We sell toys under our own brand and have them made under contract. For next year's range we want a remote control humanoid robot with a handset, for children of six and up, about 200,000 sets a year. It should look as if it walks across a hard floor or a table, with the arms swinging against the legs. It has to turn on the spot and cover a metre in eight seconds or less. It should also react to a hand waved in front of its chest, talk, and light up its eyes. Children will want to pose the arms, hands and head, and the pose has to stay.

The robot stands behind a window in a box we already use. Keep it under 300 mm tall, 170 mm wide with the arms hanging and 100 mm deep with the feet together. The whole set with cells must weigh no more than 500 g. We want an hour of play per charge, from the micro-USB lead we pack with our other toys. The handset runs on AAA cells and has to work from 5 m in front. EN 71-1 and EN IEC 62115 apply. We also do our own abuse tests: a 70 N pull on a hand, a 0.45 N m twist on the head, and 10 N on a hand or foot that is already at the end of its travel.

The set has to leave the factory at 13 dollars or less, so think hard before you add anything with a motor in it. The factory is a plastics moulder with a hand assembly line. Its moulds can have two side slides at most, and it can't weld plastic.

**Design reasoning**

## What the brief means in numbers

- The robot itself may weigh about 350 g, or 3.4 N. The handset with cells takes about 95 g.
- A metre in eight seconds is 0.125 m/s.
- 10 N at the fingertips, about 100 mm from the shoulder, is 1 N m on the shoulder's stop.
- 10 N at a foot, taken over a 53 mm thigh, is 0.53 N m on the hip's stop.
- The cost aim allows very few motors.

## Looking like a walk without lifting a foot

| Question | Option | Result |
|---|---|---|
| How it travels | Lift each foot | The weight must move 28 mm sideways over one foot: 3.4 N x 28 mm = 0.095 N m. That needs a roll and a swing drive per leg, so four drives. Too dear. |
| | One motor, both feet fixed | Cheapest, but it neither strides nor turns on the spot. |
| | **One motor in each foot** | Together they glide, at different speeds they stride, and against each other they turn the robot once the stride has reached its stop. Two drives. |
| How the sole stays flat | Stiff leg | At 12 deg of swing, one end of the 45 mm wheelbase lifts 9 mm. |
| | Free ankle | The sole stays flat, but nothing holds the body up. |
| | **Parallel link in the thigh** | Shin, sole and torso all stay upright. |
| How the arms swing | Two more motors | Doubles the number of drives. |
| | **A link from each hip** | One acetal bar per side. |

## Foot drive

A 130-size motor stands upright in each shin. This keeps the gearbox 18 mm wide, with a wheel on each side of it inside a 51 mm foot. A 10-tooth pinion drives a 26-tooth crown gear, and three 10:30 stages follow: 2.6 x 27 = 70.2 to 1.

- **Speed:** 9,000 rpm under load / 70.2 = 128 rpm. On 24 mm wheels that is 0.16 m/s.
- **Torque available:** 0.0007 N m x 70.2 x 0.6 efficiency = 0.029 N m.
- **Torque usable:** a foot carries 1.7 N. Even at a friction coefficient of one, the tyres slip at 1.7 N x 12 mm = 0.020 N m, below the motor's rating.

A free roller carries the toe. A heel skid 0.6 mm off the floor catches a start or a slope. There is no brake or encoder: gear drag holds the feet at rest, and moves are timed. On the way forward the controller's program has to keep the slower foot rolling at 0.12 m/s or more, because a foot that stood would halve the robot's speed.

## Keeping the body upright on swinging legs

Each thigh swings 12 deg each way. Its link runs 11 mm ahead of hip and knee. Crown sectors on the two hip hubs mesh with one idler, so one leg goes back as the other goes forward. Without the idler both thighs could fold the same way.

The worst load on the link is 10 N at the floor, 89 mm below the knee: 890 N mm / (11 x cos 12 deg) = 83 N. In the middle the link is a cross 6.4 mm wide and high, with a second moment of about 46 mm⁴. It buckles near π² x 2,700 x 46 / 53² = 440 N.

Both links hang on one 3 mm steel shaft, pressed right through the pelvis. A link pulls about 13 mm outside the middle of the shaft's seat, so bending is 83 x 13 / 2.65 = 410 MPa, which hardened steel takes.

The same shaft stops the stride at the ends of a curved slot in each thigh: 0.53 N m / 11 mm = 48 N on 3 x 1.6 mm of wall, or 10 MPa. Acting 5 mm outside the seat's middle, this raises the shaft's bending to 500 MPa, still within hardened steel.

The hip hubs share a second steel shaft, so neither leg can splay. The shoulder hubs share a third.

## Arms that swing by themselves and can still be posed

A 10 mm crank at the hip drives an 8.8 mm crank at the shoulder, so the arms swing about 12 x 10 / 8.8 = 14 deg each way. One crank is behind its axis and the other ahead, so each arm moves against its leg.

A rigid shoulder would pass a child's pull into this link. The shoulder cap therefore grips its hub through a rubber ring and slips. The same 1.5 mm cord, squeezed 0.3 to 0.4 mm, holds lift, elbow, wrist, thumb and neck. An arm of about 26 g with its weight 50 mm out needs 13 mN m at the shoulder. I expect about 60 from the rings, to be tested.

The head turns 45 deg each way. At the stop, 0.45 N m / 8.55 mm = 53 N bears on about 3.7 mm² of flange: 14 MPa.

## Pieces and how they are made

At 200,000 sets a year, moulds pay for themselves, so nearly everything is moulded. Limbs, head and torso split along a seam and open straight, with slides only for cross holes and undercuts. Hands, palms, thumbs, soles, gearboxes, hubs and links are the same on both sides, which saves moulds.

| Pieces | Material | Process and what it asks |
|---|---|---|
| Shells, hands, soles, wheels, doors, keys, trim | ABS | Injection moulded; walls 1.6 mm, arms 2 mm; draft |
| Chest plate, buckle | ABS, silver paint | Moulded and sprayed; backs masked for cement |
| Visor, sensor windows | PC that passes infrared; the visor's tint, still to be chosen, must pass the eyes' light too | Moulded; polished cavity for the visor |
| Gears, gearboxes, hubs, links, rollers | Acetal | Moulded; runs on steel with little friction |
| Hip idler | PA6 | Moulded; runs against acetal |
| Tyres | TPE | Moulded; gated on the side, so the tread is clean |
| Key mats | Silicone | Compression moulded over carbon pills |
| Axles | C10C steel, nickel | Cold headed from wire, which forms collar and ends; then knurled |
| Cell contacts | Brass C260, nickel | Stamped |
| Cell springs | Spring steel, nickel | Coiled |
| Boards | FR4 | Reflow soldered |

Bought, among others: motors, shafts, pins, rubber rings, screws, inserts, speaker, switch, cells and plugs.

## Power, wires and signals

A 750 mAh pouch cell, 6 mm thick, sits in the back in a pocket 7.5 mm deep. One of 600 mAh would be 1 mm thinner and a little lighter and cheaper, but would last only about 0.9 h if both motors never rest. The motor driver limits each motor to 0.8 A, so the worst load is 2 x 0.8 + 0.4 (speaker) + 0.06 = 2.1 A, under the cell's 2.5 A cut-off. A resettable fuse is meant to cut a jammed motor, but is sure to trip only at 0.75 A, where the driver already limits; the two must be matched before release.

Two wires run down each leg, close to the hip and knee axes, so they hardly stretch. Five pass through the 6.6 mm neck bore. The arms have none.

The handset's receiver looks out through the visor. The gesture receiver sits between two emitters behind the chest, each in its own black chamber.

## Assembly and service

1. Build each gearbox, then each leg in its open outer shin half.
2. Screw the main board into the torso's back half. Lay in the idler, the motor sockets, the hubs with arm links and their two shafts, and the head, and plug in the leads. Close with the front half, which carries the link shaft and the sensor board.
3. Fit the cell and its door.
4. Plug in each leg, push it onto hub and link shaft, and fix it with one screw through the thigh panel.
5. Close the shoulder caps round the arms.

Tapping screws, presses and cement join the mouldings, so no plastic is welded. Both cell doors have captive M2 screws in brass inserts.

## Check against the brief

| Target | Verdict |
|---|---|
| 300 x 170 x 100 mm | Met: 266 tall, about 148 wide with arms 12 deg out and palms inward, 85 deep |
| Set 500 g | Met by estimate: 449 g |
| A metre in 8 s | Met by calculation when gliding, with both feet at full speed: 6.2 s. Met by calculation while striding, to be tested: with the slower foot at 0.12 m/s, (0.16 + 0.12) / 2 = 0.14 m/s or 7.1 s. If one foot stood, it would be 0.16 / 2 = 0.08 m/s or 12.5 s. Keeping both feet rolling may cost some of the walking look |
| Stride, arm swing, turn on the spot | Provided by the layout. Turning drags the toe rollers sideways; this and the timing are to be tested |
| One hour | Met by calculation: 2.8 Wh / 2.2 W on average in play = 1.3 h, and 0.75 Ah / (2 x 0.3 + 0.063) A = 1.1 h if both motors never rest, which leaves 0.087 A on average for speech; to be tested |
| Poses stay | To be tested |
| Handset at 5 m | To be tested; I expect 6 m straight ahead, about 4 m at 30 deg |
| Hand wave, voice, eyes | Hand wave and eyes provided; to be tested. Voice missed as long as its chip's pin order is unchecked |
| 70 N on a hand | To be tested; the wrist sees 70 N / 30 mm² = 2.3 MPa, the shoulder hub's neck 70 N x 13 mm / 48 mm³ = 19 MPa |
| 0.45 N m on the head | Stop at 14 MPa; to be tested |
| 10 N on a foot at its stop | Slot at 10 MPa, link at under a fifth of buckling; to be tested |
| 10 N on a hand at its stop | To be tested |
| EN 71-1, EN IEC 62115 | To be tested |
| Micro-USB, AAA cells | Met by layout: an 8.7 x 3.6 mm opening for the 8 x 3 mm socket, which isn't drawn yet; a 48.4 mm bay for three 44.5 mm cells |
| Two slides, no welding | Met: two at most, as for the link shaft's holes in the torso front; screws, presses and cement |
| 200,000 a year | Processes suit it |
| 13 dollars | Not costed; pieces and assembly must be priced before release. Served by two motors, shared mouldings and rubber-ring joints |

Weak spots:

- The upper arm has the least reserve, an estimated 1.3 times the stop load. If it fails the test, its 2 mm walls must grow.
- Play in hips and links lets the torso lean, by an estimated 0.8 deg under its weight and 2.4 deg if pushed.
- An arm lifted less than about 10 deg rests on its thigh, which hinders its swing. Open: moving the lift's stop from 2 to 12 deg cures this but rules out arms held close in front; the buyer has to choose.
- The gesture receiver sees only about 13 deg to each side.
Still open: the voice chip's pin order must be checked against the chip's data sheet before boards are ordered. The model doesn't have it, as its boards are drawn bare.

design.py (build123d, millimetres) builds the pieces and their assembly, and ends with product, the parts list, where each made piece names the folder of its shop programs. Its other words: bodies: what moves as one, the first standing still; joins: how the copies of a body hold; joints: a tree, each at 0 in the pose drawn; flexible: thin and springy; stops: copies that meet at the end of a range; loops: pins that close a linkage; couples: gears, screws, belts and cables; followers: pushed along until they touch; rolls: how it runs on the floor; cables: drawn only; order: each copy with the way it comes from, and how far; show: about six seconds of the product at work; set: formed after fitting; along: threaded on before the wire is fixed; beside: lies by the product; bends: pressed aside as the other moves; yearly: how many are made in a year; spec: the ratings, loads, sizes and flows of such a product; drives: what moves each axis; tools: tool points with their payload. Part 1 of 4:

FILE: design.py
"""Infrared and gesture controlled toy robot with its handset.

Every moulding is drawn as it lies in its mould: parted near z = 0 and pulled along z.
An outline is a list of corners (x, y, radius, share); share is how much of the top edge's
bevel or rounding the side that starts at this corner takes.
"""
import math
from bisect import bisect
from functools import cache, partial
from itertools import accumulate

from build123d import *


# Mouldings
WALL, ARM_WALL = 1.6, 2
DRAFT, PIN_DRAFT = 1.5, 0.7
SEAM = 0.1  # each half stands this far off the middle of its seam
PLAY = 0.3  # on the diameter of a moulded journal
CLOSE, ON_STEEL = 0.15, 0.08  # the same on the journals that keep the robot upright, and in an acetal bore on a steel shaft
PRESS, LEAD_IN = 0.04, 0.4
LIP_H, LIP_PLAY = 0.8, 0.1  # the stepped lip of a seam, which parts the wall in two
CEMENT = 0.12  # on the diameter of a cemented peg

# Screw joints, for pan-head tapping screws 2.3
SCREW_D = 2.3
PILOT_D, CLEAR_D, HEAD_BORE = 1.8, 2.6, 4.8
POST_D, SEAT_D, PILOT_L = 4.6, 7, 8
SPIGOT_L, SEAT_FLOOR = 1, 2
HEAD_AT = SPIGOT_L + SEAT_FLOOR
BOARD_T, BOARD_PILOT_L = 1.2, 5.5

# Cell doors: captive screws M2 in brass inserts. A retaining washer on the waist lets each leave its insert, but not the door (EN IEC 62115)
DOOR_T, DOOR_WELL, DOOR_HEAD = 1.5, 1.8, -0.5
DOOR_SCREW_D, DOOR_SCREW_L, DOOR_WAIST_D, DOOR_CLEAR_D = 2, 8, 1.45, 2.4
INSERT_D, INSERT_L, INSERT_BOSS_D, RETAINER_D, RETAINER_T = 3.2, 3, 6, 4, 0.5
INSERT_Z = DOOR_HEAD - DOOR_SCREW_L  # its lower end, from the door's underside

# Skeleton
LEG_X = 28  # the seam of each leg
KNEE_Z = 89
THIGH_L = 53
HIP_Z = KNEE_Z + THIGH_L
SHOULDER_Z = 203.5
LIFT_X = 43.5  # the sideways pivot in the shoulder cap
UPPER_ARM_L = 31
FOREARM_L = 35
LINK_Y = -11  # the parallel link lies ahead of hip and knee
PIN_D, SHAFT_D = 2, 3
LINK_SHAFT_L, HIP_SHAFT_L, SHOULDER_SHAFT_L = 68, 34, 54  # three steel shafts run across the torso
RING_CORD, RING_SQUEEZE = 1.5, 0.35  # friction rings, NBR 70, squeezed 17 to 30%

# Ranges, from the straight stance
HIP_SWING = 12
LIFT_MIN, LIFT_HANG, LIFT_MAX = 2, 12, 75  # a hanging arm swings clear of its thigh at LIFT_HANG; closer in, it is for arms held forward
NECK_TURN = 45
ELBOW_MIN, ELBOW_MAX = -4, 91
THUMB_OPEN, THUMB_SHUT = -15, 41

STRIDE = 8
POSE = {"left": dict(swing=35, lift=4, elbow=50, wrist=-13, thumb=0), "right": dict(swing=5, lift=12, elbow=50, wrist=-10, thumb=12)}
HANDSET_AT, HANDSET_YAW = (-154.5, 11), 26


# ---------------------------------------------------------------- shapes that all mouldings share

def tan(degrees):
    return math.tan(math.radians(degrees))


def polar(radius, degrees, centre=(0, 0)):
    return centre[0] + radius * math.cos(math.radians(degrees)), centre[1] + radius * math.sin(math.radians(degrees))


def both_sides(half):
    """An outline from its right half, given from bottom to top."""
    half = [(*c, *(0, 1)[len(c) - 2:]) for c in half]
    left = [(-c[0], c[1], c[2], half[max(i - 1, 0)][3]) for i, c in enumerate(half) if c[0]]
    return half + left[::-1]


def flipped(outline):
    return [(-c[0], *c[1:]) for c in outline]


def oblong(x0, x1, y0, y1, r=0):
    return [(x0, y0, r), (x1, y0, r), (x1, y1, r), (x0, y1, r)]


def rim(points, radii):
    """A closed wire through the points, each corner rounded."""
    ends = []
    for i, (p, r) in enumerate(zip(points, radii)):
        a, b = points[i - 1] - p, points[(i + 1) % len(points)] - p
        if not r:
            ends.append((p, None, p))
            continue
        half = math.radians(a.get_angle(b)) / 2
        room = [v.length * (0.48 if radii[j % len(points)] else 0.95) for v, j in ((a, i - 1), (b, i + 1))]
        run = min(r / math.tan(half), *room)
        bulge = run * math.tan(half) * (1 / math.sin(half) - 1)
        a, b = a.normalized(), b.normalized()
        ends.append((p + a * run, p + (a + b).normalized() * bulge, p + b * run))
    edges = []
    for i, (start, middle, end) in enumerate(ends):
        if middle is not None:
            edges.append(Edge.make_three_point_arc(start, middle, end))
        edges.append(Edge.make_line(end, ends[(i + 1) % len(ends)][0]))
    return Wire(edges)


def level(outline, z, inset=0.0, run=0.0, slope=0.0, tilt=(0, 0), foot=0.0):
    """The outline at height z, drawn in by inset, by each side's share of run, and by the draft's slope above foot."""
    cs = [(*c, *(0, 1)[len(c) - 2:]) for c in outline]
    hand = math.copysign(1, sum(a[0] * b[1] - b[0] * a[1] for a, b in zip(cs, cs[1:] + cs[:1])))
    sides = []
    for a, b in zip(cs, cs[1:] + cs[:1]):
        length = math.dist(a[:2], b[:2])
        nx, ny, depth = hand * (a[1] - b[1]) / length, hand * (b[0] - a[0]) / length, inset + a[3] * run + slope * (z - foot)
        sides.append((nx - slope * tilt[0], ny - slope * tilt[1], nx * a[0] + ny * a[1] + depth, depth))
    points, radii = [], []
    for c, (a, b, e, d0), (p, q, f, d1) in zip(cs, sides[-1:] + sides, sides):
        det = a * q - b * p
        x, y = (e * q - b * f) / det, (a * f - e * p) / det
        points.append(Vector(x, y, z + tilt[0] * x + tilt[1] * y))
        radii.append(c[2] and max(c[2] - math.copysign(1, det * hand) * min(d0, d1), 0.4))
    return rim(points, radii)


def pad(outline, top, edge=None, wall=0.0, full=0, base=SEAM, draft=DRAFT, tilt=(0, 0)):
    """The outline raised from base to top with draft. edge (rise, run) bevels the top edge, or rounds it if full is 2 (an ellipse) or more.
    With a wall, it is the room inside, open at the base. tilt slopes the top."""
    at = dict(inset=wall, slope=tan(draft), foot=base)
    wires, top = [level(outline, base - (wall > 0), **at)], top - wall
    if not edge:
        return Solid.make_loft(wires + [level(outline, top, tilt=tilt, **at)], ruled=True)
    rise, run = (max(e - wall * (1 if full else 0.6), 0.3) for e in edge)
    if not full:
        return Solid.make_loft(wires + [level(outline, top - rise, tilt=tilt, **at), level(outline, top, run=run, tilt=tilt, **at)], ruled=True)
    arc = []
    for k in range(7):
        c, s = math.cos(k * math.pi / 12.6), math.sin(k * math.pi / 12.6)
        size = (c ** full + s ** full) ** (-1 / full)
        arc.append(level(outline, top - rise * (1 - (s * size if k < 6 else 1)), run=run * (1 - c * size), tilt=tilt, **at))
    faces = [*Solid.make_loft(wires + arc[:1], ruled=True).faces()[:-2], *Solid.make_loft(arc).faces()[:-2], Face(wires[0]), Face(arc[-1])]
    return Solid(Shell(faces))


def prism(outline, z0, z1, draft=0.0, inset=0.0):
    """The outline, true at z0, run up or down to z1; with draft it narrows on the way."""
    if not draft:
        return Solid.extrude(Face(level(outline, z0, inset)), (0, 0, z1 - z0))
    return Solid.make_loft([level(outline, z0, inset), level(outline, z1, inset + tan(draft) * abs(z1 - z0))], ruled=True)


def turned(profile, at=(0, 0), on=Plane.XY):
    """The profile (radius, height, corner radius) turned about the plane's normal through at."""
    face = Face(rim([Vector(c[0], 0, c[1]) for c in profile], [c[2] if len(c) > 2 else 0 for c in profile]))
    return Solid.revolve(face, 360, Axis.Z).moved(on.location * Pos(*at) * Rot(0, 0, 37))


def peg(d, z0, z1, at=(0, 0), draft=PIN_DRAFT, bore=0.0, on=Plane.XY):
    """A round peg, d across at z0 and narrower by its draft at z1; a tube if it has a bore, which leans the other way."""
    lean = tan(draft) * abs(z1 - z0)
    return turned([(bore / 2, z0), (d / 2, z0), (d / 2 - lean, z1), (bore and bore / 2 + lean, z1)], at, on)


def slot(radius, width, start, end, z0, z1, centre=(0, 0)):
    """A curved slot from z0 to z1, whose square ends stand at the two angles."""
    section = Face(rim([Vector(radius + way * width / 2, 0, z) for way, z in ((-1, z0), (1, z0), (1, z1), (-1, z1))], [0] * 4))
    body = Solid.revolve(section, end - start, Axis.Z)
    return body.fillet(0.5, body.edges().filter_by(Axis.Z)).moved(Pos(*centre) * Rot(0, 0, start))


def united(*solids):
    return solids[0].fuse(*solids[1:])


def post(at, z=-2.0, d=POST_D):
    """A post that stands in a shell's room, from z up to the wall."""
    return peg(d, z, 40, at, -PIN_DRAFT)


def seat(at, z=-2.0):
    return post(at, z, SEAT_D)


def rib(x0, x1, y0, y1, z=-2.0):
    return prism(oblong(x0, x1, y0, y1), z, 40, -PIN_DRAFT)


def spigot(at, reach=SPIGOT_L):
    """The end of a post, which locates in the seat of the other half."""
    r = POST_D / 2 - 0.05
    return turned([(0, 0.6), (r, 0.6), (r - tan(PIN_DRAFT) * (reach + 0.3), 0.3 - reach), (r - 0.35, -reach), (0, -reach)], at)


def pilot(at, z=-SPIGOT_L, depth=PILOT_L, way=1):
    r = PILOT_D / 2
    return turned([(0, z - way), (r + 0.25, z - way), (r + 0.25, z), (r + 0.03, z + way * 0.4), (r + 0.03 - tan(PIN_DRAFT) * depth, z + way * depth), (0, z + way * depth)], at)


def seat_bore(at, reach=SPIGOT_L):
    """Recess for the spigot, clearance hole and the well for the screw's head."""
    floor, r = reach + SEAT_FLOOR, POST_D / 2 + 0.05
    return turned([(0, -3), (r + tan(PIN_DRAFT) * (reach + 3), -3), (r, reach), (CLEAR_D / 2, reach), (CLEAR_D / 2, floor), (HEAD_BORE / 2, floor), (HEAD_BORE / 2 + 0.5, 45), (0, 45)], at)


def bore(d, mouth, end, at=(0, 0), lead=LEAD_IN):
    """A plain hole for a steel pin or shaft, with a lead-in at its mouth."""
    way, r = math.copysign(1, end - mouth), d / 2
    return turned([(0, mouth - way * 0.1), (r + lead + 0.1, mouth - way * 0.1), (r, mouth + way * lead), (r, end), (0, end)], at)


def seam_band(skin, outer, inner, z0, z1):
    """What lies between two depths under a shell's outline at the seam, from z0 to z1. skin gives the shell's body for a wall."""
    sheet = Face(level(oblong(-100, 100, -100, 300), 0.3))
    outside, inside = (skin(wall).intersect(sheet).faces().sort_by(SortBy.AREA)[-1].outer_wire() for wall in (outer, inner))
    return Solid.extrude(Face(outside, [inside]), (0, 0, z1 - z0)).moved(Pos(0, 0, z0 - 0.3))


def lip(skin, within=None, wall=WALL):
    """The inner half of a rim, which stands past the seam and locates the other shell."""
    band = seam_band(skin, (wall + LIP_PLAY) / 2, wall - 0.03, -LIP_H, 0.3)
    return band & prism(within, -5, 5) if within else band


def rebate(skin, within=None, wall=WALL):
    """The step in the other shell's rim that takes the lip."""
    band = seam_band(skin, (wall - LIP_PLAY) / 2, wall + 0.2, -0.5, LIP_H + 0.15)
    return band & prism(within, -5, 5, inset=-PLAY) if within else band


def slab(z, tilt):
    """All that lies under a sloping plane."""
    return Solid.extrude(Face(level(oblong(-90, 90, -90, 90), z, tilt=tilt)), (0, 0, -60))


def doubled(half):
    return half.fuse(half.mirror(Plane.XY))


ALONG_X = Plane(origin=(0, 0, 0), x_dir=(0, 1, 0), z_dir=(1, 0, 0))
ALONG_Y = Plane(origin=(0, 0, 0), x_dir=(1, 0, 0), z_dir=(0, 1, 0))
BEHIND = Plane(origin=(0, 0, 0), x_dir=(-1, 0, 0), z_dir=(0, 1, 0))
SIDEWAYS = Plane(origin=(0, 0, 0), x_dir=(0, 0, 1), z_dir=(-1, 0, 0))  # outlines of (z, y)
OVER = Rot(180, 0, 0)


def across(outline, half=60):
    """An outline of (z, y), run right through along x."""
    return SIDEWAYS * prism(outline, -half, half)


def cell_door(outline, screws):
    """A cell door, whose two screw wells also locate it."""
    with BuildPart() as door:
        add(pad(outline, DOOR_T, (0.7, 0.7), base=0, draft=3))
        add([turned([(0, 0.5), (SEAT_D / 2, 0.5), (SEAT_D / 2 - 0.1, 0.4 - DOOR_WELL), (SEAT_D / 2 - 0.4, -DOOR_WELL), (0, -DOOR_WELL)], p) for p in screws])
        add([turned([(0, -5), (DOOR_CLEAR_D / 2, -5), (DOOR_CLEAR_D / 2, DOOR_HEAD), (HEAD_BORE / 2, DOOR_HEAD), (HEAD_BORE / 2 + 0.1, 3), (0, 3)], p) for p in screws], mode=Mode.SUBTRACT)
    return door.part


def door_wells(screws, top, grow=0.0):
    """What a cell door's wells, retaining washers, inserts and screws need in the shell."""
    washer, seat_z, r = -DOOR_WELL - RETAINER_T - 0.15, INSERT_Z + INSERT_L, (INSERT_D - PRESS) / 2
    steps = [(SEAT_D / 2 + 0.2, 1), (SEAT_D / 2 + 0.1, -DOOR_WELL), (RETAINER_D / 2 + 0.25, -DOOR_WELL), (RETAINER_D / 2 + 0.2, washer), (r + 0.2, washer), (r + 0.15, seat_z + 0.2),
             (r, seat_z), (r, INSERT_Z), (DOOR_CLEAR_D / 2, INSERT_Z), (DOOR_CLEAR_D / 2 - 0.05, INSERT_Z - 1)]
    return [turned([(0, top + 1 - grow), *((x + grow, top + z - grow) for x, z in steps), (0, top + INSERT_Z - 1 - grow)], p) for p in screws]


def door_bosses(screws, top):
    shoulder, end = top - DOOR_WELL - 1.5, top + INSERT_Z - 2.2
    return [turned([(0, top + 1), (SEAT_D / 2 + 1.5, top + 1), (SEAT_D / 2 + 1.4, shoulder), (INSERT_BOSS_D / 2 + 0.15, shoulder), (INSERT_BOSS_D / 2, end), (0, end)], p) for p in screws]


def mirrored(part):
    with BuildPart() as other:
        add(part)
        mirror(about=Plane.YZ, mode=Mode.REPLACE)
    return other.part


def arch(x, half, high, full, lean):
    """A half section at height x of an upright shell: half wide at the seam, high across it, leaning by lean."""
    drop = tan(DRAFT + 0.5) * high
    turns = [k * math.pi / 400 for k in range(401)]
    rise = [math.sin(t) ** (2 / full) if 0 < k < 400 else 0 for k, t in enumerate(turns)]
    fine = [Vector((half - drop * r) * math.copysign(abs(math.cos(t)) ** (2 / full), math.cos(t)), x + lean * high * r, high * r) for t, r in zip(turns, rise)]
    run = [0, *accumulate((b - a).length for a, b in zip(fine, fine[1:]))]
    spots = [(bisect(run, s := run[-1] * k / 14) - 1, s) for k in range(1, 14)]
    points = [fine[0], *(fine[i] + (fine[i + 1] - fine[i]) * ((s - run[i]) / (run[i + 1] - run[i])) for i, s in spots), fine[-1]]
    ways = [Vector(-drop, way * lean * high, way * high).normalized() * (run[-1] / 14) for way in (1, -1)]
    return Wire([Edge.make_spline(points, ways, parameters=list(range(15)), scale=False), Edge.make_line(fine[-1], fine[0])])


@cache
def dome(rows, wall=0.0, count=15):
    """A smooth half shell along y through rows (y, half width, depth, fullness). With a wall it is the room inside; a negative wall gives a layer outside."""
    steps = [math.hypot(b[0] - a[0], max(abs(b[1] - a[1]), abs(b[2] - a[2]))) for a, b in zip(rows, rows[1:])]
    rates = [[(v - u) / h for u, v in zip(a, b)] for a, b, h in zip(rows, rows[1:], steps)]
    slopes = [rates[0], *([2 * p * q / (p + q) if p * q > 0 else 0 for p, q in zip(a, b)] for a, b in zip(rates, rates[1:])), rates[-1]]
    sections, base = [], SEAM - 0.5 * abs(wall) - 0.3 * bool(wall)
    for i in range(count):
        s, k = i * sum(steps) / (count - 1), 0
        while k < len(steps) - 1 and s > steps[k]:
            s, k = s - steps[k], k + 1
        t, h = s / steps[k], steps[k]
        ends = list(zip(rows[k], rows[k + 1], slopes[k], slopes[k + 1]))
        y, half, high, full = [(1 + 2 * t) * (1 - t) ** 2 * a + t * (1 - t) ** 2 * h * p + t * t * (3 - 2 * t) * b + t * t * (t - 1) * h * q for a, b, p, q in ends]
        dy, dw, dh, _ = [6 * t * (t - 1) * (a - b) / h + (1 - t) * (1 - 3 * t) * p + t * (3 * t - 2) * q for a, b, p, q in ends]
        way = 1 - 2 * i / (count - 1)
        rise = max((dw / math.hypot(dy, dw), dh / math.hypot(dy, dh)), key=abs)
        rise += (way - rise) * way ** 8
        half -= wall * (math.hypot(dy, dw) - dw * rise) / dy
        high -= wall * (math.hypot(dy, dh) - dh * rise) / dy
        sections.append(arch(y + wall * rise, half, high - base, full, way * tan(DRAFT)).moved(Pos(0, 0, base)))
    return Solid.make_loft(sections)


# ---------------------------------------------------------------- shin and foot: x to the rear, y up from the floor, z off the seam

SOLE_Y = 2.2  # the shell's height over the floor
FOOT = ((-46, SOLE_Y, 2.5, 0.12), (39, SOLE_Y, 3, 0.5), (37, 27, 7, 0.45), (-21, 33.5, 20, 0.95), (-45.5, 28, 15, 1.1))
FOOT_W = {"outer": 26, "inner": 24}
FOOT_ROUND = 14
FOOT_BAND = ((-46, 33), (-41, 25), (-30, 14.5, 0.5), (-21, 19, 5), (-8, 6.5, 0.5), (27, 6.5, 2), (42, 24), (39, 29), (24, 10.8, 1), (-7.5, 11.5, 0.5), (-21, 24.5, 7), (-29.5, 20, 0.5), (-37.5, 34))
SHIN = ((-13.4, 15), (33, 15, 0, 1.5), (33.5, 48, 40, 1.5), (25, 68, 30, 1.3), (15, 78.5, 2), (-5, 78.5), (-7.5, 61, 0, 0.4), (-11.4, 57.3, 1, 0.5))
SHIN_W, SHIN_TAPER = 21.5, -0.075
KNEE_GUARD = ((-23.5, 70.5, 1), (-7, 60, 1, 0.3), (15.5, 75, 2, 0.3), (13.5, 80, 1.5, 0.4), (-4, 80, 6, 0.6), (-13, 86.7, 1, 0.6), (-22.5, 84.6, 1))
KNEE_EAR = ((-15.4, 73), (9, 73), (7.5, 93, 5), (0, 97.5, 6), (-15.4, 90, 2))
KNEE_DISC_R, KNEE_W, EAR_W, KNUCKLE_W, KNUCKLE_R, KNUCKLE_FRONT = 7.3, 16.5, 13.4, 8.6, 13.5, 15.5
INSTEP = ((-23.3, 26), (-6, 26), (-6, 46.5), (-19, 44.5, 7), (-23.3, 38.5, 3))
INSTEP_W, INSTEP_PIN, INSTEP_PIN_W = 5.6, (-16, 36), 11
TOE_RIDGE, TOE_RIDGE_W, TOE_RIDGE_H = ((-50, 30), (-41.5, 24.5), (-12, 27), (-12, 40), (-50, 40)), 8, 1.1
CALF_PANEL = ((3, 45, 1), (13, 50, 14), (27, 46, 1), (25.5, 57, 20), (18.5, 66, 2), (10, 60, 20))
ANKLE, ANKLE_R, ANKLE_RING_R = (15, 32), 13.5, 9.2
SHIN_SCREWS = ((-7.6, 46.5), (-33, 17), (33, 20))
KNEE = (0, KNEE_Z)
ROLLER, ROLLER_D, ROLLER_W, ROLLER_PIN_L = (-27, 7), 14, 12, 24
BOX_PEGS = ((-3, 25), (8, 56))
BOX_W, BOX_PEG_D, BOX_PEG_L = 9, 3.4, 3.5
SOLE_FRONT, SOLE_REAR, SOLE_W = -37, 32, 18.6
SOLE_LOW, SOLE_T, SOLE_TAB_Y, SOLE_TAB_T, SOLE_TAB_W = 2.4, 1.5, 4.9, 1.3, 20.1
SOLE_SHIFT = SOLE_TAB_W - SOLE_W  # it goes in from below, this far aside, and is then slid home
SOLE_TABS = (-15, 19)
HEEL, HEEL_W = ((32.9, 3), (33.4, 0.6, 1), (35.8, 0.6, 1), (36.6, 3)), 10  # a skid just clear of the floor, which catches a start or a slope


def dished(at, base_r, top_r, z0, z1, wall):
    """A conical disc on a side face."""
    return turned([(0, z0 - 3), (base_r - wall, z0 - 3), (base_r - wall - 0.1, z0), (top_r - wall, z1 - wall, 0.6), (0, z1 - wall)], at)


@cache
def shin_skin(side, wall=0.0):
    foot = dict(outline=FOOT, top=FOOT_W[side], edge=(FOOT_W[side] - 5, FOOT_ROUND), full=2.6, draft=1)
    bodies = [pad(**foot, wall=wall),
              pad(SHIN, SHIN_W, (3, 3), wall, tilt=(0, SHIN_TAPER), draft=2.5),
              pad(KNEE_GUARD, 17.2, (3.5, 3.5), wall, draft=3),
              pad(KNEE_EAR, EAR_W, (0.8, 0.8), wall),
              dished(ANKLE, ANKLE_R, ANKLE_RING_R, 19.5, FOOT_W[side] - 0.5, wall * 1.3),
              pad(INSTEP, INSTEP_W, (0.6, 0.6), wall, draft=2)]
    if wall < 0.5:
        bodies += [pad(HEEL, HEEL_W, wall=wall, draft=1), dished(KNEE, KNEE_DISC_R, KNEE_DISC_R - 1.5, EAR_W + 1.5, KNEE_W, wall),
                   turned([(0, 4), (2.6 - wall, 4), (2.5 - wall, INSTEP_PIN_W - wall, 0.5), (0, INSTEP_PIN_W - wall)], INSTEP_PIN)]
    if not wall:
        bodies += [pad(**foot, wall=-0.7) & prism(FOOT_BAND, SEAM, 30, 0.7) & prism(oblong(-50, 50, 4, 40), SEAM, 40),
                   pad(FOOT, TOE_RIDGE_W, (2.2, 0.9), -TOE_RIDGE_H, draft=1) & prism(TOE_RIDGE, SEAM, 30, 0.7)]
    return united(*bodies)


def knee_gap(grow=0.0):
    return peg(KNUCKLE_R + KNUCKLE_FRONT + 2 * (0.8 + grow), -2, KNUCKLE_W + 0.4 + grow, ((KNUCKLE_R - KNUCKLE_FRONT) / 2, KNEE_Z), 1.5)


def shin_dishes(side, grow=0.0):
    """The sunk middles of the ankle and knee discs, and the calf's panel."""
    face = FOOT_W[side] - 0.5
    ankle = [(0, face - 0.4), (3.6, face - 0.4), (4, face - 1), (6.4, face - 1)] if side == "outer" else [(0, face - 1.1), (6, face - 1.1)]
    dishes = [turned([(r, z - grow) for r, z in ankle] + [(7 + grow, face + 0.5), (0, face + 0.5)], ANKLE),
              turned([(0, KNEE_W - 0.9 - grow), (3.8 + grow, KNEE_W - 0.9 - grow), (4.6 + grow, KNEE_W + 0.5), (0, KNEE_W + 0.5)], KNEE)]
    if side == "outer":
        dishes.append(Solid.make_loft([level(CALF_PANEL, SHIN_W + z, inset - grow, tilt=(0, SHIN_TAPER)) for z, inset in ((-0.5 - grow, 0.4), (0.5, -0.2))], ruled=True))
    return dishes


def sole_opening(grow=0.0):
    outline = [(SOLE_FRONT - 0.5, -2), (SOLE_REAR + 0.5, -2), (SOLE_REAR + 0.15, SOLE_W + 0.15, 3), (SOLE_FRONT - 0.15, SOLE_W + 0.15, 3)]
    return Plane.XZ * prism(outline, -4.65, 0, inset=-grow)


@cache
def shin_helper(side):
    screws, link_pin, clip_y = (*SHIN_SCREWS, KNEE), (LINK_Y, KNEE_Z), SOLE_TAB_Y + SOLE_TAB_T + 0.2
    pin_hole, pin_end = (PIN_D - PRESS, ROLLER_PIN_L / 2) if side == "outer" else (PIN_D + ON_STEEL, ROLLER_PIN_L / 2 + 0.3)  # both pins are pressed home in the outer half
    inside = [*(post(p) if side == "outer" else seat(p) for p in SHIN_SCREWS),
              rib(-14, -7, 44.8, 48.2), rib(33, 42, 18.2, 21.8),  # tie two screw bosses to the wall
              *(post(p, BOX_W + 0.1, BOX_PEG_D + 2.4) for p in BOX_PEGS),
              post(ROLLER, ROLLER_W / 2 + 0.3, 4.4),
              rib(ROLLER[0] - 0.7, ROLLER[0] + 0.7, 0, ROLLER[1], SOLE_W + 0.4),
              rib(-20, 20, KNEE_Z - 5, 110, KNUCKLE_W),  # the ear, which is cored out only round its boss
              *(rib(x - 0.6, x + 0.6, clip_y, clip_y + 3.5, 17) for x in SOLE_TABS)]
    with BuildPart() as shell:
        add(shin_skin(side))
        add(shin_skin(side, WALL).cut(*inside), mode=Mode.SUBTRACT)
        if side == "outer":
            add(lip(partial(shin_skin, side)))
        else:
            add(rebate(partial(shin_skin, side)), mode=Mode.SUBTRACT)
        add([knee_gap(), sole_opening(), *shin_dishes(side)], mode=Mode.SUBTRACT)
        add([peg(11.6, 8, KNEE_W - 2.5, KNEE, 1.5, SEAT_D), bore(pin_hole, KNUCKLE_W + 0.4, pin_end, link_pin, 0.3), bore(pin_hole, ROLLER_W / 2 + 0.3, pin_end, ROLLER, 0.3),
             *(peg(BOX_PEG_D + 0.2, BOX_W - 1, end, p) for p, end in zip(BOX_PEGS, (19, 15.6)))], mode=Mode.SUBTRACT)
        if side == "outer":
            add(turned([(0, SEAM), (POST_D / 2, SEAM), (POST_D / 2 + 0.1, 6), (SEAT_D / 2, 6.4), (SEAT_D / 2 + 0.06, 11), (0, 11)], KNEE))
            add([spigot(p) for p in screws])
            add([*(pilot(p) for p in SHIN_SCREWS), pilot(KNEE, depth=KNEE_W - 2)], mode=Mode.SUBTRACT)
        else:
            add(peg(SEAT_D - 0.15, SEAM, 11, KNEE, -PIN_DRAFT))
            add([seat_bore(p) for p in screws], mode=Mode.SUBTRACT)
    return shell.part


def make_left_shin_outer():
    return shin_helper("outer")


def make_right_shin_outer():
    return mirrored(shin_helper("outer"))


def make_right_shin_inner():
    return shin_helper("inner")


def make_left_shin_inner():
    return mirrored(shin_helper("inner"))


def make_sole():
    """Drawn with z up from the floor."""
    top, tab_top, room = SOLE_LOW + SOLE_T, SOLE_TAB_Y + SOLE_TAB_T, SOLE_SHIFT + 0.2
    with BuildPart() as sole:
        add(prism(oblong(SOLE_FRONT, SOLE_REAR, -SOLE_W, SOLE_W, 3), SOLE_LOW, top))
        for x in SOLE_TABS:
            for way in (1, -1):
                add(prism(oblong(x - 3, x + 3, way * (SOLE_W - SOLE_TAB_T), way * SOLE_W), top - 0.5, SOLE_TAB_Y + 0.5))
                add(prism(oblong(x - 3, x + 3, way * (SOLE_W - SOLE_TAB_T), way * SOLE_TAB_W), SOLE_TAB_Y, tab_top))
        add(prism(oblong(ROLLER[0] - 7, ROLLER[0] + 7, -ROLLER_W / 2 - room, ROLLER_W / 2 + room, 1), 0, 5), mode=Mode.SUBTRACT)
        add(prism(oblong(AXLE[0] - 11, AXLE[0] + 10.5, -WHEEL_OUT - room, WHEEL_OUT + room, 1), 0, 5), mode=Mode.SUBTRACT)
    return sole.part


def make_roller():
    r, w, hole = ROLLER_D / 2, ROLLER_W / 2, PIN_D / 2 + 0.1
    half = [(r, 0), (r - 0.15, w - 0.6), (r - 0.7, w - 0.2), (r - 1.4, w - 0.2), (r - 1.6, 0.8), (2.5, 0.8), (2.3, w), (hole + LEAD_IN, w), (hole + 0.08, w - 0.3), (hole, 0)]
    with BuildPart() as roller:
        add(turned(half + [(x, -z) for x, z in half[-2:0:-1]]))
    return roller.part


# ---------------------------------------------------------------- thigh: x to the rear, y up from the hip, z off the seam

THIGH = ((-23.5, -48.5, 1, 0.8), (-12.5, -47.5, 2, 0.4), (-5, -42.5, 4, 0.4), (12.8, -42.5, 1), (12.8, 12.5, 12), (-13, 12.5, 10), (-30, -38.5, 1.5))
THIGH_OUT, THIGH_TAPER, THIGH_IN = 9.3, -0.135, 16
KNUCKLE = ((-KNUCKLE_FRONT, -THIGH_L - 6, KNUCKLE_R), (-7, -THIGH_L - KNUCKLE_R, KNUCKLE_R), (3.5, -THIGH_L - KNUCKLE_R, 9), (10.6, -THIGH_L - 5.5, 9), (10.6, -30), (-KNUCKLE_FRONT, -30))
PELVIS_CLEAR_R = 19.3
THIGH_SCREWS = ((-18.4, -30.4), (1.5, -25))
PANEL = ((-22.5, -31.5, 1), (-18, -36, 1), (-7, -31.5, 5), (5, -35.5, 1), (7, 1, 3), (4, 7.6, 3), (-5, 7.6, 3), (-10.5, 2, 3))
PANEL_FIELD = ((-16.5, -30.5, 1), (-7, -27.5, 5), (1.8, -30, 1), (3.6, 4.3, 3.5), (-4, 4.3, 3.5))
PANEL_T, PANEL_SLATS, PANEL_PEG = 2.8, (-11.5, -15.5, -19.5, -23.5), (-6.5, -18)
HUB_D, HUB_FLATS, HUB_END = 7, 5.4, 2.4  # the hip hub ends this far from the thigh's seam
SLEEVE_FLOOR = 1.5
WIRE_R = 8.3  # the motor's plug lies this far under the hip's axis
LINK_W, LINK_END_W, LINK_GUIDE_Y, LINK_GUIDE_T = 6.4, 4.6, -9, 1.2  # two ribs keep the link's eye in line with its shaft as the leg goes on


@cache
def thigh_skin(side, wall=0.0):
    if side == "outer":
        body = pad(THIGH, THIGH_OUT, (3, 3), wall, tilt=(0, THIGH_TAPER), draft=3)
    else:
        body = pad(THIGH, THIGH_IN, (3, 3), wall, draft=3).cut(peg(2 * (PELVIS_CLEAR_R + wall), KNUCKLE_W - wall, 20, draft=-10))
    return body.fuse(pad(KNUCKLE, KNUCKLE_W - 0.01, (0.5, 0.5), wall, draft=1))


def knee_wire_way(grow=0.0):
    return prism(oblong(-2, 6, -THIGH_L - 16, -THIGH_L - 8), -2, 1.6 + grow, 2, -grow)


def keyed(d, flats, z0, z1, draft=PIN_DRAFT):
    """A round end with two flats, d across at z0."""
    over, half = math.copysign(0.5, z1 - z0), flats / 2 + 0.5 * tan(draft)
    return peg(d, z0, z1, draft=draft) & prism(oblong(-d, d, -half, half), z0 - over, z1 + over, draft)


@cache
def thigh_helper(side):
    knee, half_pin = (0, -THIGH_L), math.degrees(math.asin(SHAFT_D / 2 / -LINK_Y))
    guides = [rib(LINK_Y + way * (LINK_END_W / 2 + 0.4), LINK_Y + way * (LINK_END_W / 2 + 0.4 + LINK_GUIDE_T), LINK_GUIDE_Y - 1.5, LINK_GUIDE_Y + 1.5) for way in (1, -1)]
    inside = [seat(p) for p in THIGH_SCREWS] if side == "outer" else [*(post(p) for p in THIGH_SCREWS), post((0, 0), d=HUB_D + 2.6), *guides]
    with BuildPart() as shell:
        add(thigh_skin(side))
        add(thigh_skin(side, WALL).cut(*inside), mode=Mode.SUBTRACT)
        if side == "outer":
            add(rebate(partial(thigh_skin, side)), mode=Mode.SUBTRACT)
            add([*(seat_bore(p) for p in THIGH_SCREWS), peg(SEAT_D + 0.4, 5, 15, draft=0), peg(3 + PLAY, 9, 16, PANEL_PEG, 0)], mode=Mode.SUBTRACT)
        else:
            add([lip(partial(thigh_skin, side)), *(spigot(p) for p in THIGH_SCREWS)])
            add([*(pilot(p) for p in THIGH_SCREWS), peg(CLEAR_D, -1, 4, draft=0), keyed(HUB_D - 0.1, HUB_FLATS + 0.1, KNUCKLE_W + 0.6, HUB_END),
                 slot(-LINK_Y, SHAFT_D + 0.6, 180 - HIP_SWING - half_pin, 180 + HIP_SWING + half_pin, 5, 10),  # its ends stop the stride
                 slot(WIRE_R, 4.4, 237, 303, 5, 10)], mode=Mode.SUBTRACT)  # passes the motor's plug
            add(keyed(HUB_D + 1.1, HUB_FLATS + 1.3, KNUCKLE_W + 0.2, KNUCKLE_W - 0.7, 45), mode=Mode.SUBTRACT)
        add([bore(SEAT_D + CLOSE + 0.05, KNUCKLE_W, 5, knee, 0.3), knee_wire_way(), slot(-LINK_Y, 2.6, 160, 200, 5, 10, knee)], mode=Mode.SUBTRACT)
    return shell.part


def make_left_thigh_outer():
    return thigh_helper("outer")


def make_right_thigh_outer():
    return mirrored(thigh_helper("outer"))


def make_right_thigh_inner():
    return thigh_helper("inner")


def make_left_thigh_inner():
    return mirrored(thigh_helper("inner"))


@cache
def make_left_thigh_panel():
    tilt, under = (0, THIGH_TAPER), THIGH_OUT + 0.03
    top, peg_z = under + PANEL_T, under + THIGH_TAPER * PANEL_PEG[1]
    field = Solid.make_loft([level(PANEL_FIELD, top + z, inset, tilt=tilt) for z, inset in ((-1.2, 0.7), (0.5, -0.3))], ruled=True)
    slats = [pad([(-9 + 0.27 * (y + 13), y - 2.4), (1.2, y - 0.4), (1.2, y + 2.2), (-8.3 + 0.27 * (y + 13), y + 0.2)], top - 0.7, base=8, tilt=tilt) for y in PANEL_SLATS]
    with BuildPart() as panel:
        add(pad(PANEL, top, (1.4, 1.2), base=7, tilt=tilt))
        add(field.cut(*slats), mode=Mode.SUBTRACT)
        add(slab(under, tilt), mode=Mode.SUBTRACT)
        add([peg(SEAT_D - 0.1, -SEAM, under + 1, draft=-PIN_DRAFT), peg(3, peg_z + 0.8, peg_z - 2.2, PANEL_PEG, 0)])
        add(turned([(0, -1), (CLEAR_D / 2, -1), (CLEAR_D / 2, SLEEVE_FLOOR - SEAM), (HEAD_BORE / 2, SLEEVE_FLOOR - SEAM), (HEAD_BORE / 2 + 0.2, 16), (0, 16)]), mode=Mode.SUBTRACT)
    return panel.part


def make_right_thigh_panel():
    return mirrored(make_left_thigh_panel())


def make_leg_link():
    """Keeps the shin upright. A cross in section and widest in the middle, against buckling."""
    ends = (-THIGH_L + 1.5, -2)
    bar = both_sides([(LINK_END_W / 2, ends[0]), (LINK_END_W / 2, -THIGH_L + 9), (LINK_W / 2, -THIGH_L + 18), (LINK_W / 2, -22), (LINK_END_W / 2, -14), (LINK_END_W / 2, ends[1])])
    with BuildPart() as link:
        add(prism(bar, -1.1, 1.1))
        add(doubled(prism(oblong(-1, 1, *ends), 0, LINK_W / 2, 1)))
        for d, y, w in ((SHAFT_D, 0, 4.5), (PIN_D, -THIGH_L, KNUCKLE_W - WALL - 0.3)):
            r, hole = d / 2 + 1.5, (d + ON_STEEL) / 2
            half = [(r, 0), (r - 0.1, w), (hole + 0.5, w), (hole + 0.05, w - 0.6), (hole, 0)]
            add(turned(half + [(x, -z) for x, z in half[-2:0:-1]], (0, y)))
    return link.part


# ---------------------------------------------------------------- foot drive, in the shin's coordinates

MODULE, PINION_TEETH, WHEEL_TEETH, CROWN_TEETH, SHIFT, BACKLASH = 0.5, 10, 30, 26, 0.3, 0.05
RATIO = CROWN_TEETH / PINION_TEETH * (WHEEL_TEETH / PINION_TEETH) ** 3
CENTRES = MODULE * (PINION_TEETH + WHEEL_TEETH) / 2
WHEEL_D, TYRE_T, TYRE_STRETCH, WHEEL_IN, WHEEL_OUT = 24, 2.2, 0.3, 10, 15.5
AXLE, AXLE_D, GEAR_PIN_D, GEAR_PIN_L = (18, WHEEL_D / 2), 2.5, 1.5, 16
AXLE_END_D, AXLE_END, AXLE_COLLAR_D, AXLE_COLLAR_T, WHEEL_PRESS = 2, WHEEL_OUT - 1, 3.4, 0.8, 0.03
TRAIN_ANGLES = (160, 148, 38)  # from each shaft to the next, going up from the axle
THIRD = polar(CENTRES, TRAIN_ANGLES[0], AXLE)
SECOND = polar(CENTRES, TRAIN_ANGLES[1], THIRD)
CROWN = polar(CENTRES, TRAIN_ANGLES[2], SECOND)
MOTOR_D, MOTOR_FLATS, MOTOR_L, MOTOR_SHAFT_D, MOTOR_SHAFT_L, MOTOR_BOSS_D = 20.1, 15.1, 25, 2, 9, 6.1  # size 130
MOTOR_Y = CROWN[1] + 15.3
GEAR_W, AXLE_GEAR_W, PINION_W, CROWN_DISC, CROWN_L, MOTOR_PINION_L, AXLE_GEAR_L = 2, 3, 3.8, 1.3, 5.3, 4.5, 3.8
CROWN_Z, SECOND_Z, THIRD_Z, AXLE_GEAR_Z = 4.6, 1.5, -1, -3.6  # each gear's back, from the middle of the box
BOX_WALL = 1.35
BOX = ((12, 2.3, 9), (27.8, 2.3, 9.6), (27.8, 17.5, 8), (19.7, 29, 6), (19.7, MOTOR_Y + MOTOR_L + 1.55, 1.5), (-3.7, MOTOR_Y + MOTOR_L + 1.55, 1.5), (-3.7, 31.5, 3), (-9.8, 26.5, 8), (-9.8, 14, 9))
BOX_SCREWS = ((-12.5, 19), (22.6, 38))


def involute(angle):
    return math.tan(angle) - angle


def tooth_half_angle(module, teeth, shift, radius):
    pitch, alpha = module * teeth / 2, math.radians(20)
    thick = module * (math.pi / 2 + 2 * shift * math.tan(alpha)) - BACKLASH * module / MODULE
    return thick / pitch / 2 + involute(alpha) - involute(math.acos(min(pitch * math.cos(alpha) / radius, 1)))


def teeth_on(module, teeth, shift, z0, z1):
    """A spur gear of 20 degrees, with a tooth on +x."""
    pitch = module * teeth / 2
    root, tip = pitch + module * (shift - 1.25), pitch + module * (shift + 0.95)
    low, edges = max(pitch * math.cos(math.radians(20)), root + 0.05), []
    for k in range(teeth):
        def on(radius, way, k=k):
            return Vector(*polar(radius, 360 * k / teeth + way * math.degrees(tooth_half_angle(module, teeth, shift, radius))), z0)
        middle = low + 0.45 * (tip - low)
        edges += [Edge.make_line(on(root, -1), on(low, -1)), Edge.make_three_point_arc(on(low, -1), on(middle, -1), on(tip, -1)), Edge.make_line(on(tip, -1), on(tip, 1)),
                  Edge.make_three_point_arc(on(tip, 1), on(middle, 1), on(low, 1)), Edge.make_line(on(low, 1), on(root, 1)), Edge.make_line(on(root, 1), on(root, -1, k + 1))]
    return Solid.extrude(Face(Wire(edges)), (0, 0, z1 - z0))


def crown_tooth(module, teeth, pinion, shift, face):
    """One face-gear tooth on +x, standing on z = 0."""
    inner, height, sections = module * teeth / 2, crown_height(module, pinion, shift), []
    for radius in (inner, inner + face):
        rolling = radius * pinion / teeth
        flank = math.tan(math.acos(inner * math.cos(math.radians(20)) / radius))
        thick = 2 * math.pi * radius / teeth - 2 * rolling * tooth_half_angle(module, pinion, shift, rolling) - 3 * BACKLASH * module / MODULE
        root, tip = (thick / 2 + (height - z - rolling) * flank for z in (0, 2.05 * module))
        root = min(root, 0.46 * 2 * math.pi * radius / teeth)
        sections.append(Wire.make_polygon([(radius, y, z) for y, z in ((-root, -0.2), (-root, 0.02), (-tip, 2.05 * module), (tip, 2.05 * module), (root, 0.02), (root, -0.2))]))
    return Solid.make_loft(sections, ruled=True)


def crown_height(module, pinion, shift):
    return module * (pinion / 2 + shift + 1.3)


def running_bore(d, z0, z1):
    return peg(d + 0.12, z1 + 0.1, z0 - 0.1, draft=-0.3)


def make_motor_pinion():
    with BuildPart() as gear:
        add(teeth_on(MODULE, PINION_TEETH, SHIFT, 0, MOTOR_PINION_L + 0.9))
        add(bore(MOTOR_SHAFT_D - PRESS, 0, MOTOR_PINION_L, lead=0.15), mode=Mode.SUBTRACT)  # blind: it stops on the shaft's end
    return gear.part


def make_crown_gear():
    face = 1.1
    with BuildPart() as gear:
        add(peg(MODULE * CROWN_TEETH + 2 * face + 0.4, 0, CROWN_DISC, draft=0))
        with Locations((0, 0, CROWN_DISC)), PolarLocations(0, CROWN_TEETH):
            add(crown_tooth(MODULE, CROWN_TEETH, PINION_TEETH, SHIFT, face))
        add(teeth_on(MODULE, PINION_TEETH, SHIFT, CROWN_DISC, CROWN_L))
        add(running_bore(GEAR_PIN_D, 0, CROWN_L), mode=Mode.SUBTRACT)
    return gear.part


def make_double_gear():
    with BuildPart() as gear:
        add(teeth_on(MODULE, WHEEL_TEETH, -SHIFT, 0, GEAR_W))
        add(teeth_on(MODULE, PINION_TEETH, SHIFT, GEAR_W, GEAR_W + PINION_W))
        add(running_bore(GEAR_PIN_D, 0, GEAR_W + PINION_W), mode=Mode.SUBTRACT)
    return gear.part


def make_axle_gear():
    with BuildPart() as gear:
        add(teeth_on(MODULE, WHEEL_TEETH, -SHIFT, 0, AXLE_GEAR_W))
        add(peg(5, AXLE_GEAR_W, AXLE_GEAR_L))
        add(bore(AXLE_D - PRESS, 0, AXLE_GEAR_L + 1, lead=0.25), mode=Mode.SUBTRACT)
    return gear.part


def axle_profile():
    """The gear stops on the collar. The ends are thinner, so that their knurls pass through gear and bearings untouched."""
    r, end, collar, step = AXLE_D / 2, AXLE_END_D / 2, AXLE_COLLAR_D / 2, WHEEL_IN - 0.5
    half = [(r, step - 0.4), (end, step), (end, AXLE_END - 0.3), (end - 0.25, AXLE_END), (0, AXLE_END)]
    return [*((x, -z) for x, z in half[::-1]), (r, AXLE_GEAR_Z), (collar, AXLE_GEAR_Z), (collar, AXLE_GEAR_Z + AXLE_COLLAR_T), (r, AXLE_GEAR_Z + AXLE_COLLAR_T), *half]


def make_axle():
    """Knurled under the gear and both wheels, and drawn plain"""
    with BuildPart() as axle:
        add(turned(axle_profile()))
    return axle.part


def make_wheel():
    """Its bore is blind, and stops on the axle's end."""
    r, w = WHEEL_D / 2 - TYRE_T, WHEEL_OUT - WHEEL_IN
    with BuildPart() as wheel:
        add(turned([(0, -0.5), (2.3, -0.5), (2.5, 0), (r + 1, 0), (r + 1, 0.9), (r + 0.02, 0.9), (r - 0.03, w - 0.3), (r - 0.3, w), (r - 1.3, w), (r - 1.4, 1.4), (3, 1.4), (2.9, w), (0, w)]))
        add(bore(AXLE_END_D - WHEEL_PRESS, -0.5, AXLE_END - WHEEL_IN, lead=0.3), mode=Mode.SUBTRACT)
    return wheel.part


def make_tyre():
    r, w = WHEEL_D / 2, WHEEL_OUT - WHEEL_IN
    with BuildPart() as tyre:
        add(turned([(r - TYRE_T - TYRE_STRETCH, 0.9), (r, 0.9, 0.6), (r, w, 0.6), (r - TYRE_T - TYRE_STRETCH, w)]))
    return tyre.part


def box_skin(wall=0.0):
    return pad(BOX, BOX_W, None, wall, base=0, draft=1)


def motor_notches(grow=0.0):
    end = MOTOR_Y + MOTOR_L
    return [prism(oblong(CROWN[0] - 7.8, CROWN[0] + 7.8, end - 1, end + 4), -2, 3.3 + grow, 2, -grow)]


def gearbox_helper(gear_faces, screwed):
    """gear_faces: how far from the middle the bosses of crown, second and third gear end."""
    shafts = (CROWN, SECOND, THIRD)
    lugs = [((-12.5, 16.6, 0), (-8, 16.6), (-8, 21.4), (-12.5, 21.4)), ((19, 35.6), (22.6, 35.6), (22.6, 40.4), (19, 40.4))]
    with BuildPart() as half:
        add(box_skin())
        add([*(prism(lug, 0, 2.6) for lug in lugs), *(peg(SEAT_D if screwed else POST_D + 1.6, 0, HEAD_AT if screwed else 6.5, p) for p in BOX_SCREWS)])
        add(box_skin(BOX_WALL).cut(rib(-6, 22, MOTOR_Y - 1.35, MOTOR_Y - 0.15), post(AXLE, BOX_W - BOX_WALL - 0.15, 5.4)), mode=Mode.SUBTRACT)
        add([*(peg(3.7, z, BOX_W - 1, p, -PIN_DRAFT) for p, z in zip(shafts, gear_faces)), peg(5.4, BOX_W - 1, WHEEL_IN - 0.65, AXLE),
             *(turned([(0, BOX_W - 1), (BOX_PEG_D / 2, BOX_W - 1), (BOX_PEG_D / 2 - 0.06, BOX_W + BOX_PEG_L - 0.4), (BOX_PEG_D / 2 - 0.4, BOX_W + BOX_PEG_L), (0, BOX_W + BOX_PEG_L)], p) for p in BOX_PEGS)])
        add([*(peg(GEAR_PIN_D + 0.02, GEAR_PIN_L / 2 + 0.1, z - 0.1, p, -0.55) for p, z in zip(shafts, gear_faces)), bore(AXLE_D + 0.12, BOX_W - BOX_WALL - 0.15, 12, AXLE, 0.2), *motor_notches(),
             peg(MOTOR_BOSS_D + 0.1, MOTOR_Y - 3, MOTOR_Y + 1, (CROWN[0], 0), 0, on=ALONG_Y)], mode=Mode.SUBTRACT)
        if screwed:
            add([seat_bore(p) for p in BOX_SCREWS], mode=Mode.SUBTRACT)
        else:
            add([spigot(p) for p in BOX_SCREWS])
            add([pilot(p, depth=6.6) for p in BOX_SCREWS], mode=Mode.SUBTRACT)
    return half.part


def make_gearbox_case():
    return gearbox_helper((CROWN_Z + 0.15, SECOND_Z + 0.15, THIRD_Z + 0.15), False)


def make_gearbox_lid():
    stack = GEAR_W + PINION_W + 0.15
    return mirrored(gearbox_helper((CROWN_L + 0.15 - CROWN_Z, stack - SECOND_Z, stack - THIRD_Z), True))


# ---------------------------------------------------------------- torso: x across, y up from the floor, z off the seam

# rows: height, half width, depth in front, depth behind, fullness in front
CHEST = ((169, 20.5, 25.5, 17, 3.6), (174, 24, 27, 18, 3.8), (182, 28, 28.5, 19, 4), (192, 29.8, 29, 20, 4), (203, 29.3, 27.6, 19.5, 4), (210.5, 27.7, 24.3, 18, 4), (215.5, 24, 20, 16, 3.6), (217.8, 19, 15, 13, 3.2))
PELVIS = ((128, 15, 9.5, 8, 3), (130, 18, 14, 12, 3.2), (134.5, 19, 17.6, 16, 3.4), (141, 19, 20.5, 17.8, 3.5), (148, 19, 22, 18, 3.6), (160.5, 19, 22, 18, 3.8))
TOP_Y = CHEST[-1][0]
WAIST = oblong(-18.3, 18.3, 153, 176)
SHIELD = both_sides([(7.2, 145.4), (14.3, 153), (14.3, 176)])
SHIELD_Z = 22.6
CROTCH_STRAP = both_sides([(5.5, 120), (5.5, 130), (6.8, 133.5)])
BELLY = both_sides([(19.5, 170.3), (23.3, 175), (27.3, 188.7), (25.3, 188.7), (20.8, 180.6), (15, 180.6), (6.5, 185.6)])
BELLY_FACET = ((9.6, 172.5), (18, 170.7), (22, 175), (19.8, 179.8), (14.4, 180))
BUTTON_Y, BUTTON_D = 177.8, 8.6
BUTTON_GAP, SWITCH_TRAVEL = 0.45, 0.25  # the gap keeps the switch open at all tolerances
BUTTON_BLOCK, BUTTON_BLOCK_Z = oblong(-7.4, 7.4, 170.1, 185.5, 1), 32.7
SENSOR_Y, SENSOR_PITCH, WINDOW_D = 195.4, 9.2, 6.4
SENSORS = [(k * SENSOR_PITCH, SENSOR_Y) for k in (-1, 0, 1)]
EMBLEM_Y, EMBLEM_D, EMBLEM_Z = 205, 6, 28.6
PLATE_T, PLATE_PEGS, TRIM_PEG_D = 1.5, ((-18, 199), (18, 199)), 3
BUCKLE_ROLL = (160.6, 2.4)
BUCKLE_PEGS = ((-11, 157.5), (11, 157.5))
TORSO_SCREWS = ((-13.5, 210.3), (13.5, 210.3), (0, 166), (0, 131.8))
SENSOR_BOARD_Z, SENSOR_BOARD_SCREWS = 20, ((-12, 184), (12, 184))
BAFFLE_Z, SLEEVE_Z, SLEEVE_BORE, LENS_D, LENS_Z = 26.3, 30.9, 3.6, 4.2, 29.2
MAIN_BOARD_Z, MAIN_BOARD_SCREWS = 10, ((-11, 177), (11, 177), (20.5, 198))  # the third stands beside the USB socket and takes the plug's push
USB_AT, USB_Z, LAMP_AT = (22.1, 190), 18.1, (20.6, 182.2)
PLUG_WINDOW = oblong(-14.4, 7.4, 191, 204.6, 1.5)  # the cell is plugged in through the pocket's floor
PACK, PACK_Z = oblong(-18, 18, 153.3, 214.3, 3), 24
POCKET, POCKET_Z = oblong(-15.5, 15.5, 162.6, 205.6, 1), 16.5  # for a 603040 pouch cell
CELL_DOOR_SCREWS = ((0, 158.2), (0, 209.8))
NECK_D, NECK_BORE, NECK_FLANGE_Y, NECK_FLANGE_T = 11, 6.6, 215.8, 2.2
NECK_FLANGE_R = {"front": 9.5, "back": 7.2}  # the steps between the two halves meet the stop
JETS, JET_R, JET_Y, JET_FOOT = ((-9.5, -15.5), (9.5, -15.5)), 6.5, 219, 217
COLLAR_D, COLLAR_Y = 17.5, 220.7
SHOULDER_BLOCK_X, SHOULDER_D, HIP_RIB_X, HIP_RIB_T = 25, 9, 12.3, 1.3
IDLER_Z, IDLER_W, IDLER_POST_D, IDLER_END = 10.4, 3.2, 3.4, SHAFT_D / 2 + 0.3  # the hip shaft keeps the idler on its post

SOCKET_X, SOCKET_NOSE, SOCKET_TAIL, HIP_PLUG = 18.7, (4.2, 5.6), (2.4, 4), (3, 4.4, 6.4)  # the motor's socket in the pelvis, and its plug: high, wide, long


def rows_of(table, side):
    return tuple((y, half, front, full) if side == "front" else (y, half, back, min(full, 3.3)) for y, half, front, back, full in table)


def layer(rows, outline, high, z=4):
    """What the outline covers of a shell that stands high over the rows' own."""
    return dome(rows, -high) & prism(outline, z, 45, 1)


@cache
def torso_skin(side, wall=0.0):
    chest, pelvis = rows_of(CHEST, side), rows_of(PELVIS, side)
    bodies = [dome(chest, wall), dome(pelvis, wall), pad(WAIST, 20.6 if side == "front" else 16, (5, 4), wall)]
    if not wall:
        bodies.append(layer(pelvis, CROTCH_STRAP, 0.8, SEAM))
    if side == "front":
        bodies += [pad(BUTTON_BLOCK, BUTTON_BLOCK_Z, (1, 1), wall, base=20), pad(SHIELD, SHIELD_Z, (0.5, 0.5), wall, base=15)]
        if not wall:
            bodies += [layer(chest, BELLY, 1.7), *(layer(chest, turn(BELLY_FACET), 2.6) for turn in (list, flipped))]
    else:
        bodies.append(pad(PACK, PACK_Z, None, wall, base=2.5, draft=1))
        if not wall:
            bodies.append(pad(oblong(17, USB_AT[0] + 3.6, USB_AT[1] - 6, USB_AT[1] + 6, 0.8), USB_Z, base=8))
        for x, z in () if wall else JETS:
            bodies += [ALONG_Y * prism([(x - JET_R - 0.5, -4), (x - JET_R - 0.2, z - JET_R - 0.2, JET_R), (x + JET_R + 0.2, z - JET_R - 0.2, JET_R), (x + JET_R + 0.5, -4)], 213, JET_FOOT),
                       turned([(0, JET_FOOT - 1), (JET_R, JET_FOOT - 1), (JET_R - 0.1, JET_Y, 0.4), (JET_R - 1.5, JET_Y, 0.4), (JET_R - 1.7, JET_Y - 1), (0, JET_Y - 1)], (x, z), ALONG_Y)]
    if not wall:
        ring = turned([(0, TOP_Y - 1.2), (COLLAR_D / 2, TOP_Y - 1.2), (COLLAR_D / 2, COLLAR_Y - 0.25, 0.5), (0, COLLAR_Y + 0.05)], on=ALONG_Y)
        bodies.append(ring & prism(oblong(-20, 20, 200, 230), SEAM, 20))
    return united(*bodies)


def ring_seat(d, start, end, ring_at, grow=0.0):
    """The profile of a bore for a journal of d, from start to end, widened from ring_at on to squeeze a friction ring."""
    land, wide = (d + PLAY) / 2 + grow, d / 2 + RING_CORD - RING_SQUEEZE + grow
    lean = math.copysign(0.05, end - start)
    return [(0, start), (land, start), (land, ring_at - lean - 2 * lean * bool(grow)), (wide, ring_at + lean - 2 * lean * bool(grow)), (wide, end), (0, end)]


def socket_box(size, x0, x1, grow=0.0):
    """size: high and wide, about the motor's socket."""
    high, wide = (v / 2 + grow for v in size[:2])
    return prism(oblong(x0, x1, HIP_Z - WIRE_R - high, HIP_Z - WIRE_R + high), -wide, wide)


def torso_notches(grow=0.0):
    """The halves of the neck, shoulder and hip bearings, and of the seats for the motors' sockets."""
    notches = [turned(ring_seat(NECK_D, TOP_Y - 3, COLLAR_Y + 1, COLLAR_Y - 2.2, grow), on=ALONG_Y)]
    for way in (1, -1):
        notches += [peg(SHOULDER_D + CLOSE + 2 * grow, way * (SHOULDER_PLATE_X + CRANK_T), way * 32, (SHOULDER_Z, 0), on=ALONG_X),
                    peg(HUB_D + 0.1 + CLOSE + 2 * grow, way * (HIP_PLATE_X + CRANK_T), way * 22, (HIP_Z, 0), on=ALONG_X),
                    socket_box(SOCKET_NOSE, way * 15.5, way * 22, 0.08 + grow), socket_box(SOCKET_TAIL, way * 11, way * 15, 0.08 + grow)]
    return notches


def bearing_ribs():
    ribs = []
    for way in (1, -1):
        ribs += [rib(way * SHOULDER_BLOCK_X, way * 40, SHOULDER_Z - 6.4, SHOULDER_Z + 6.4), rib(way * HIP_RIB_X, way * (HIP_RIB_X + HIP_RIB_T), 125, HIP_Z + 5.2),
                 rib(way * (HIP_RIB_X + 0.5), way * 25, HIP_Z - 5.8, HIP_Z - 4.6)]
    return ribs


def link_shaft_holes():
    return [peg(SHAFT_D - PRESS, way * (HIP_RIB_X - 1), way * 60, (HIP_Z, -LINK_Y), 0, on=ALONG_X) for way in (1, -1)]


def sensor_links(z0, z1, grow=0.0, draft=0.0):
    """The waisted webs between the three sensor windows."""
    half = [(-2.2, 1.9), (0, 0.5), (2.2, 1.9)]
    return [prism([(way * SENSOR_PITCH / 2 + x, SENSOR_Y + y) for x, y in (*half, *((-x, -y) for x, y in half))], z0, z1, draft, -grow) for way in (1, -1)]


def make_torso_front():
    inside = [*bearing_ribs(), *(post(p) for p in TORSO_SCREWS), *(post(p, SENSOR_BOARD_Z) for p in SENSOR_BOARD_SCREWS), *(post(p, BAFFLE_Z + 0.15, WINDOW_D + 2.2) for p in SENSORS),
              *(rib(way * (HIP_RIB_X + 0.5), way * 25, HIP_Z - 3, HIP_Z + 3, -LINK_Y - 3) for way in (1, -1))]
    with BuildPart() as shell:
        add(torso_skin("front"))
        add(torso_skin("front", WALL).cut(*inside), mode=Mode.SUBTRACT)
        add([lip(partial(torso_skin, "front")), *(spigot(p) for p in TORSO_SCREWS)])
        add([*torso_notches(), *link_shaft_holes(), *(pilot(p) for p in TORSO_SCREWS), *(pilot(p, SENSOR_BOARD_Z, BOARD_PILOT_L) for p in SENSOR_BOARD_SCREWS),
             *(peg(WINDOW_D + 0.2, 24, 33, p, 0) for p in SENSORS), prism(oblong(-SENSOR_PITCH, SENSOR_PITCH, SENSOR_Y - 2.2, SENSOR_Y + 2.2), 24, 33),
             peg(BUTTON_D + PLAY, 29, 35, (0, BUTTON_Y), 0), *(peg(TRIM_PEG_D + CEMENT, 17, 31, p, 0) for p in (*PLATE_PEGS, *BUCKLE_PEGS))], mode=Mode.SUBTRACT)
    return shell.part


def cell_pocket(grow=0.0):
    return prism(POCKET, POCKET_Z - grow, PACK_Z + 1, -1, -grow)


def neck_stop():
    """A wedge behind the neck, whose flanks end the head's turn."""
    wedge = ALONG_Y * prism([(0, 0), *(polar(40, turn) for turn in (-NECK_TURN, NECK_TURN - 180))], 200, 230)
    return (rib(-7, 7, NECK_FLANGE_Y - NECK_FLANGE_T, 222, 3) & wedge).cut(peg(2 * NECK_FLANGE_R["back"] + 0.8, 200, 230, draft=0, on=ALONG_Y))
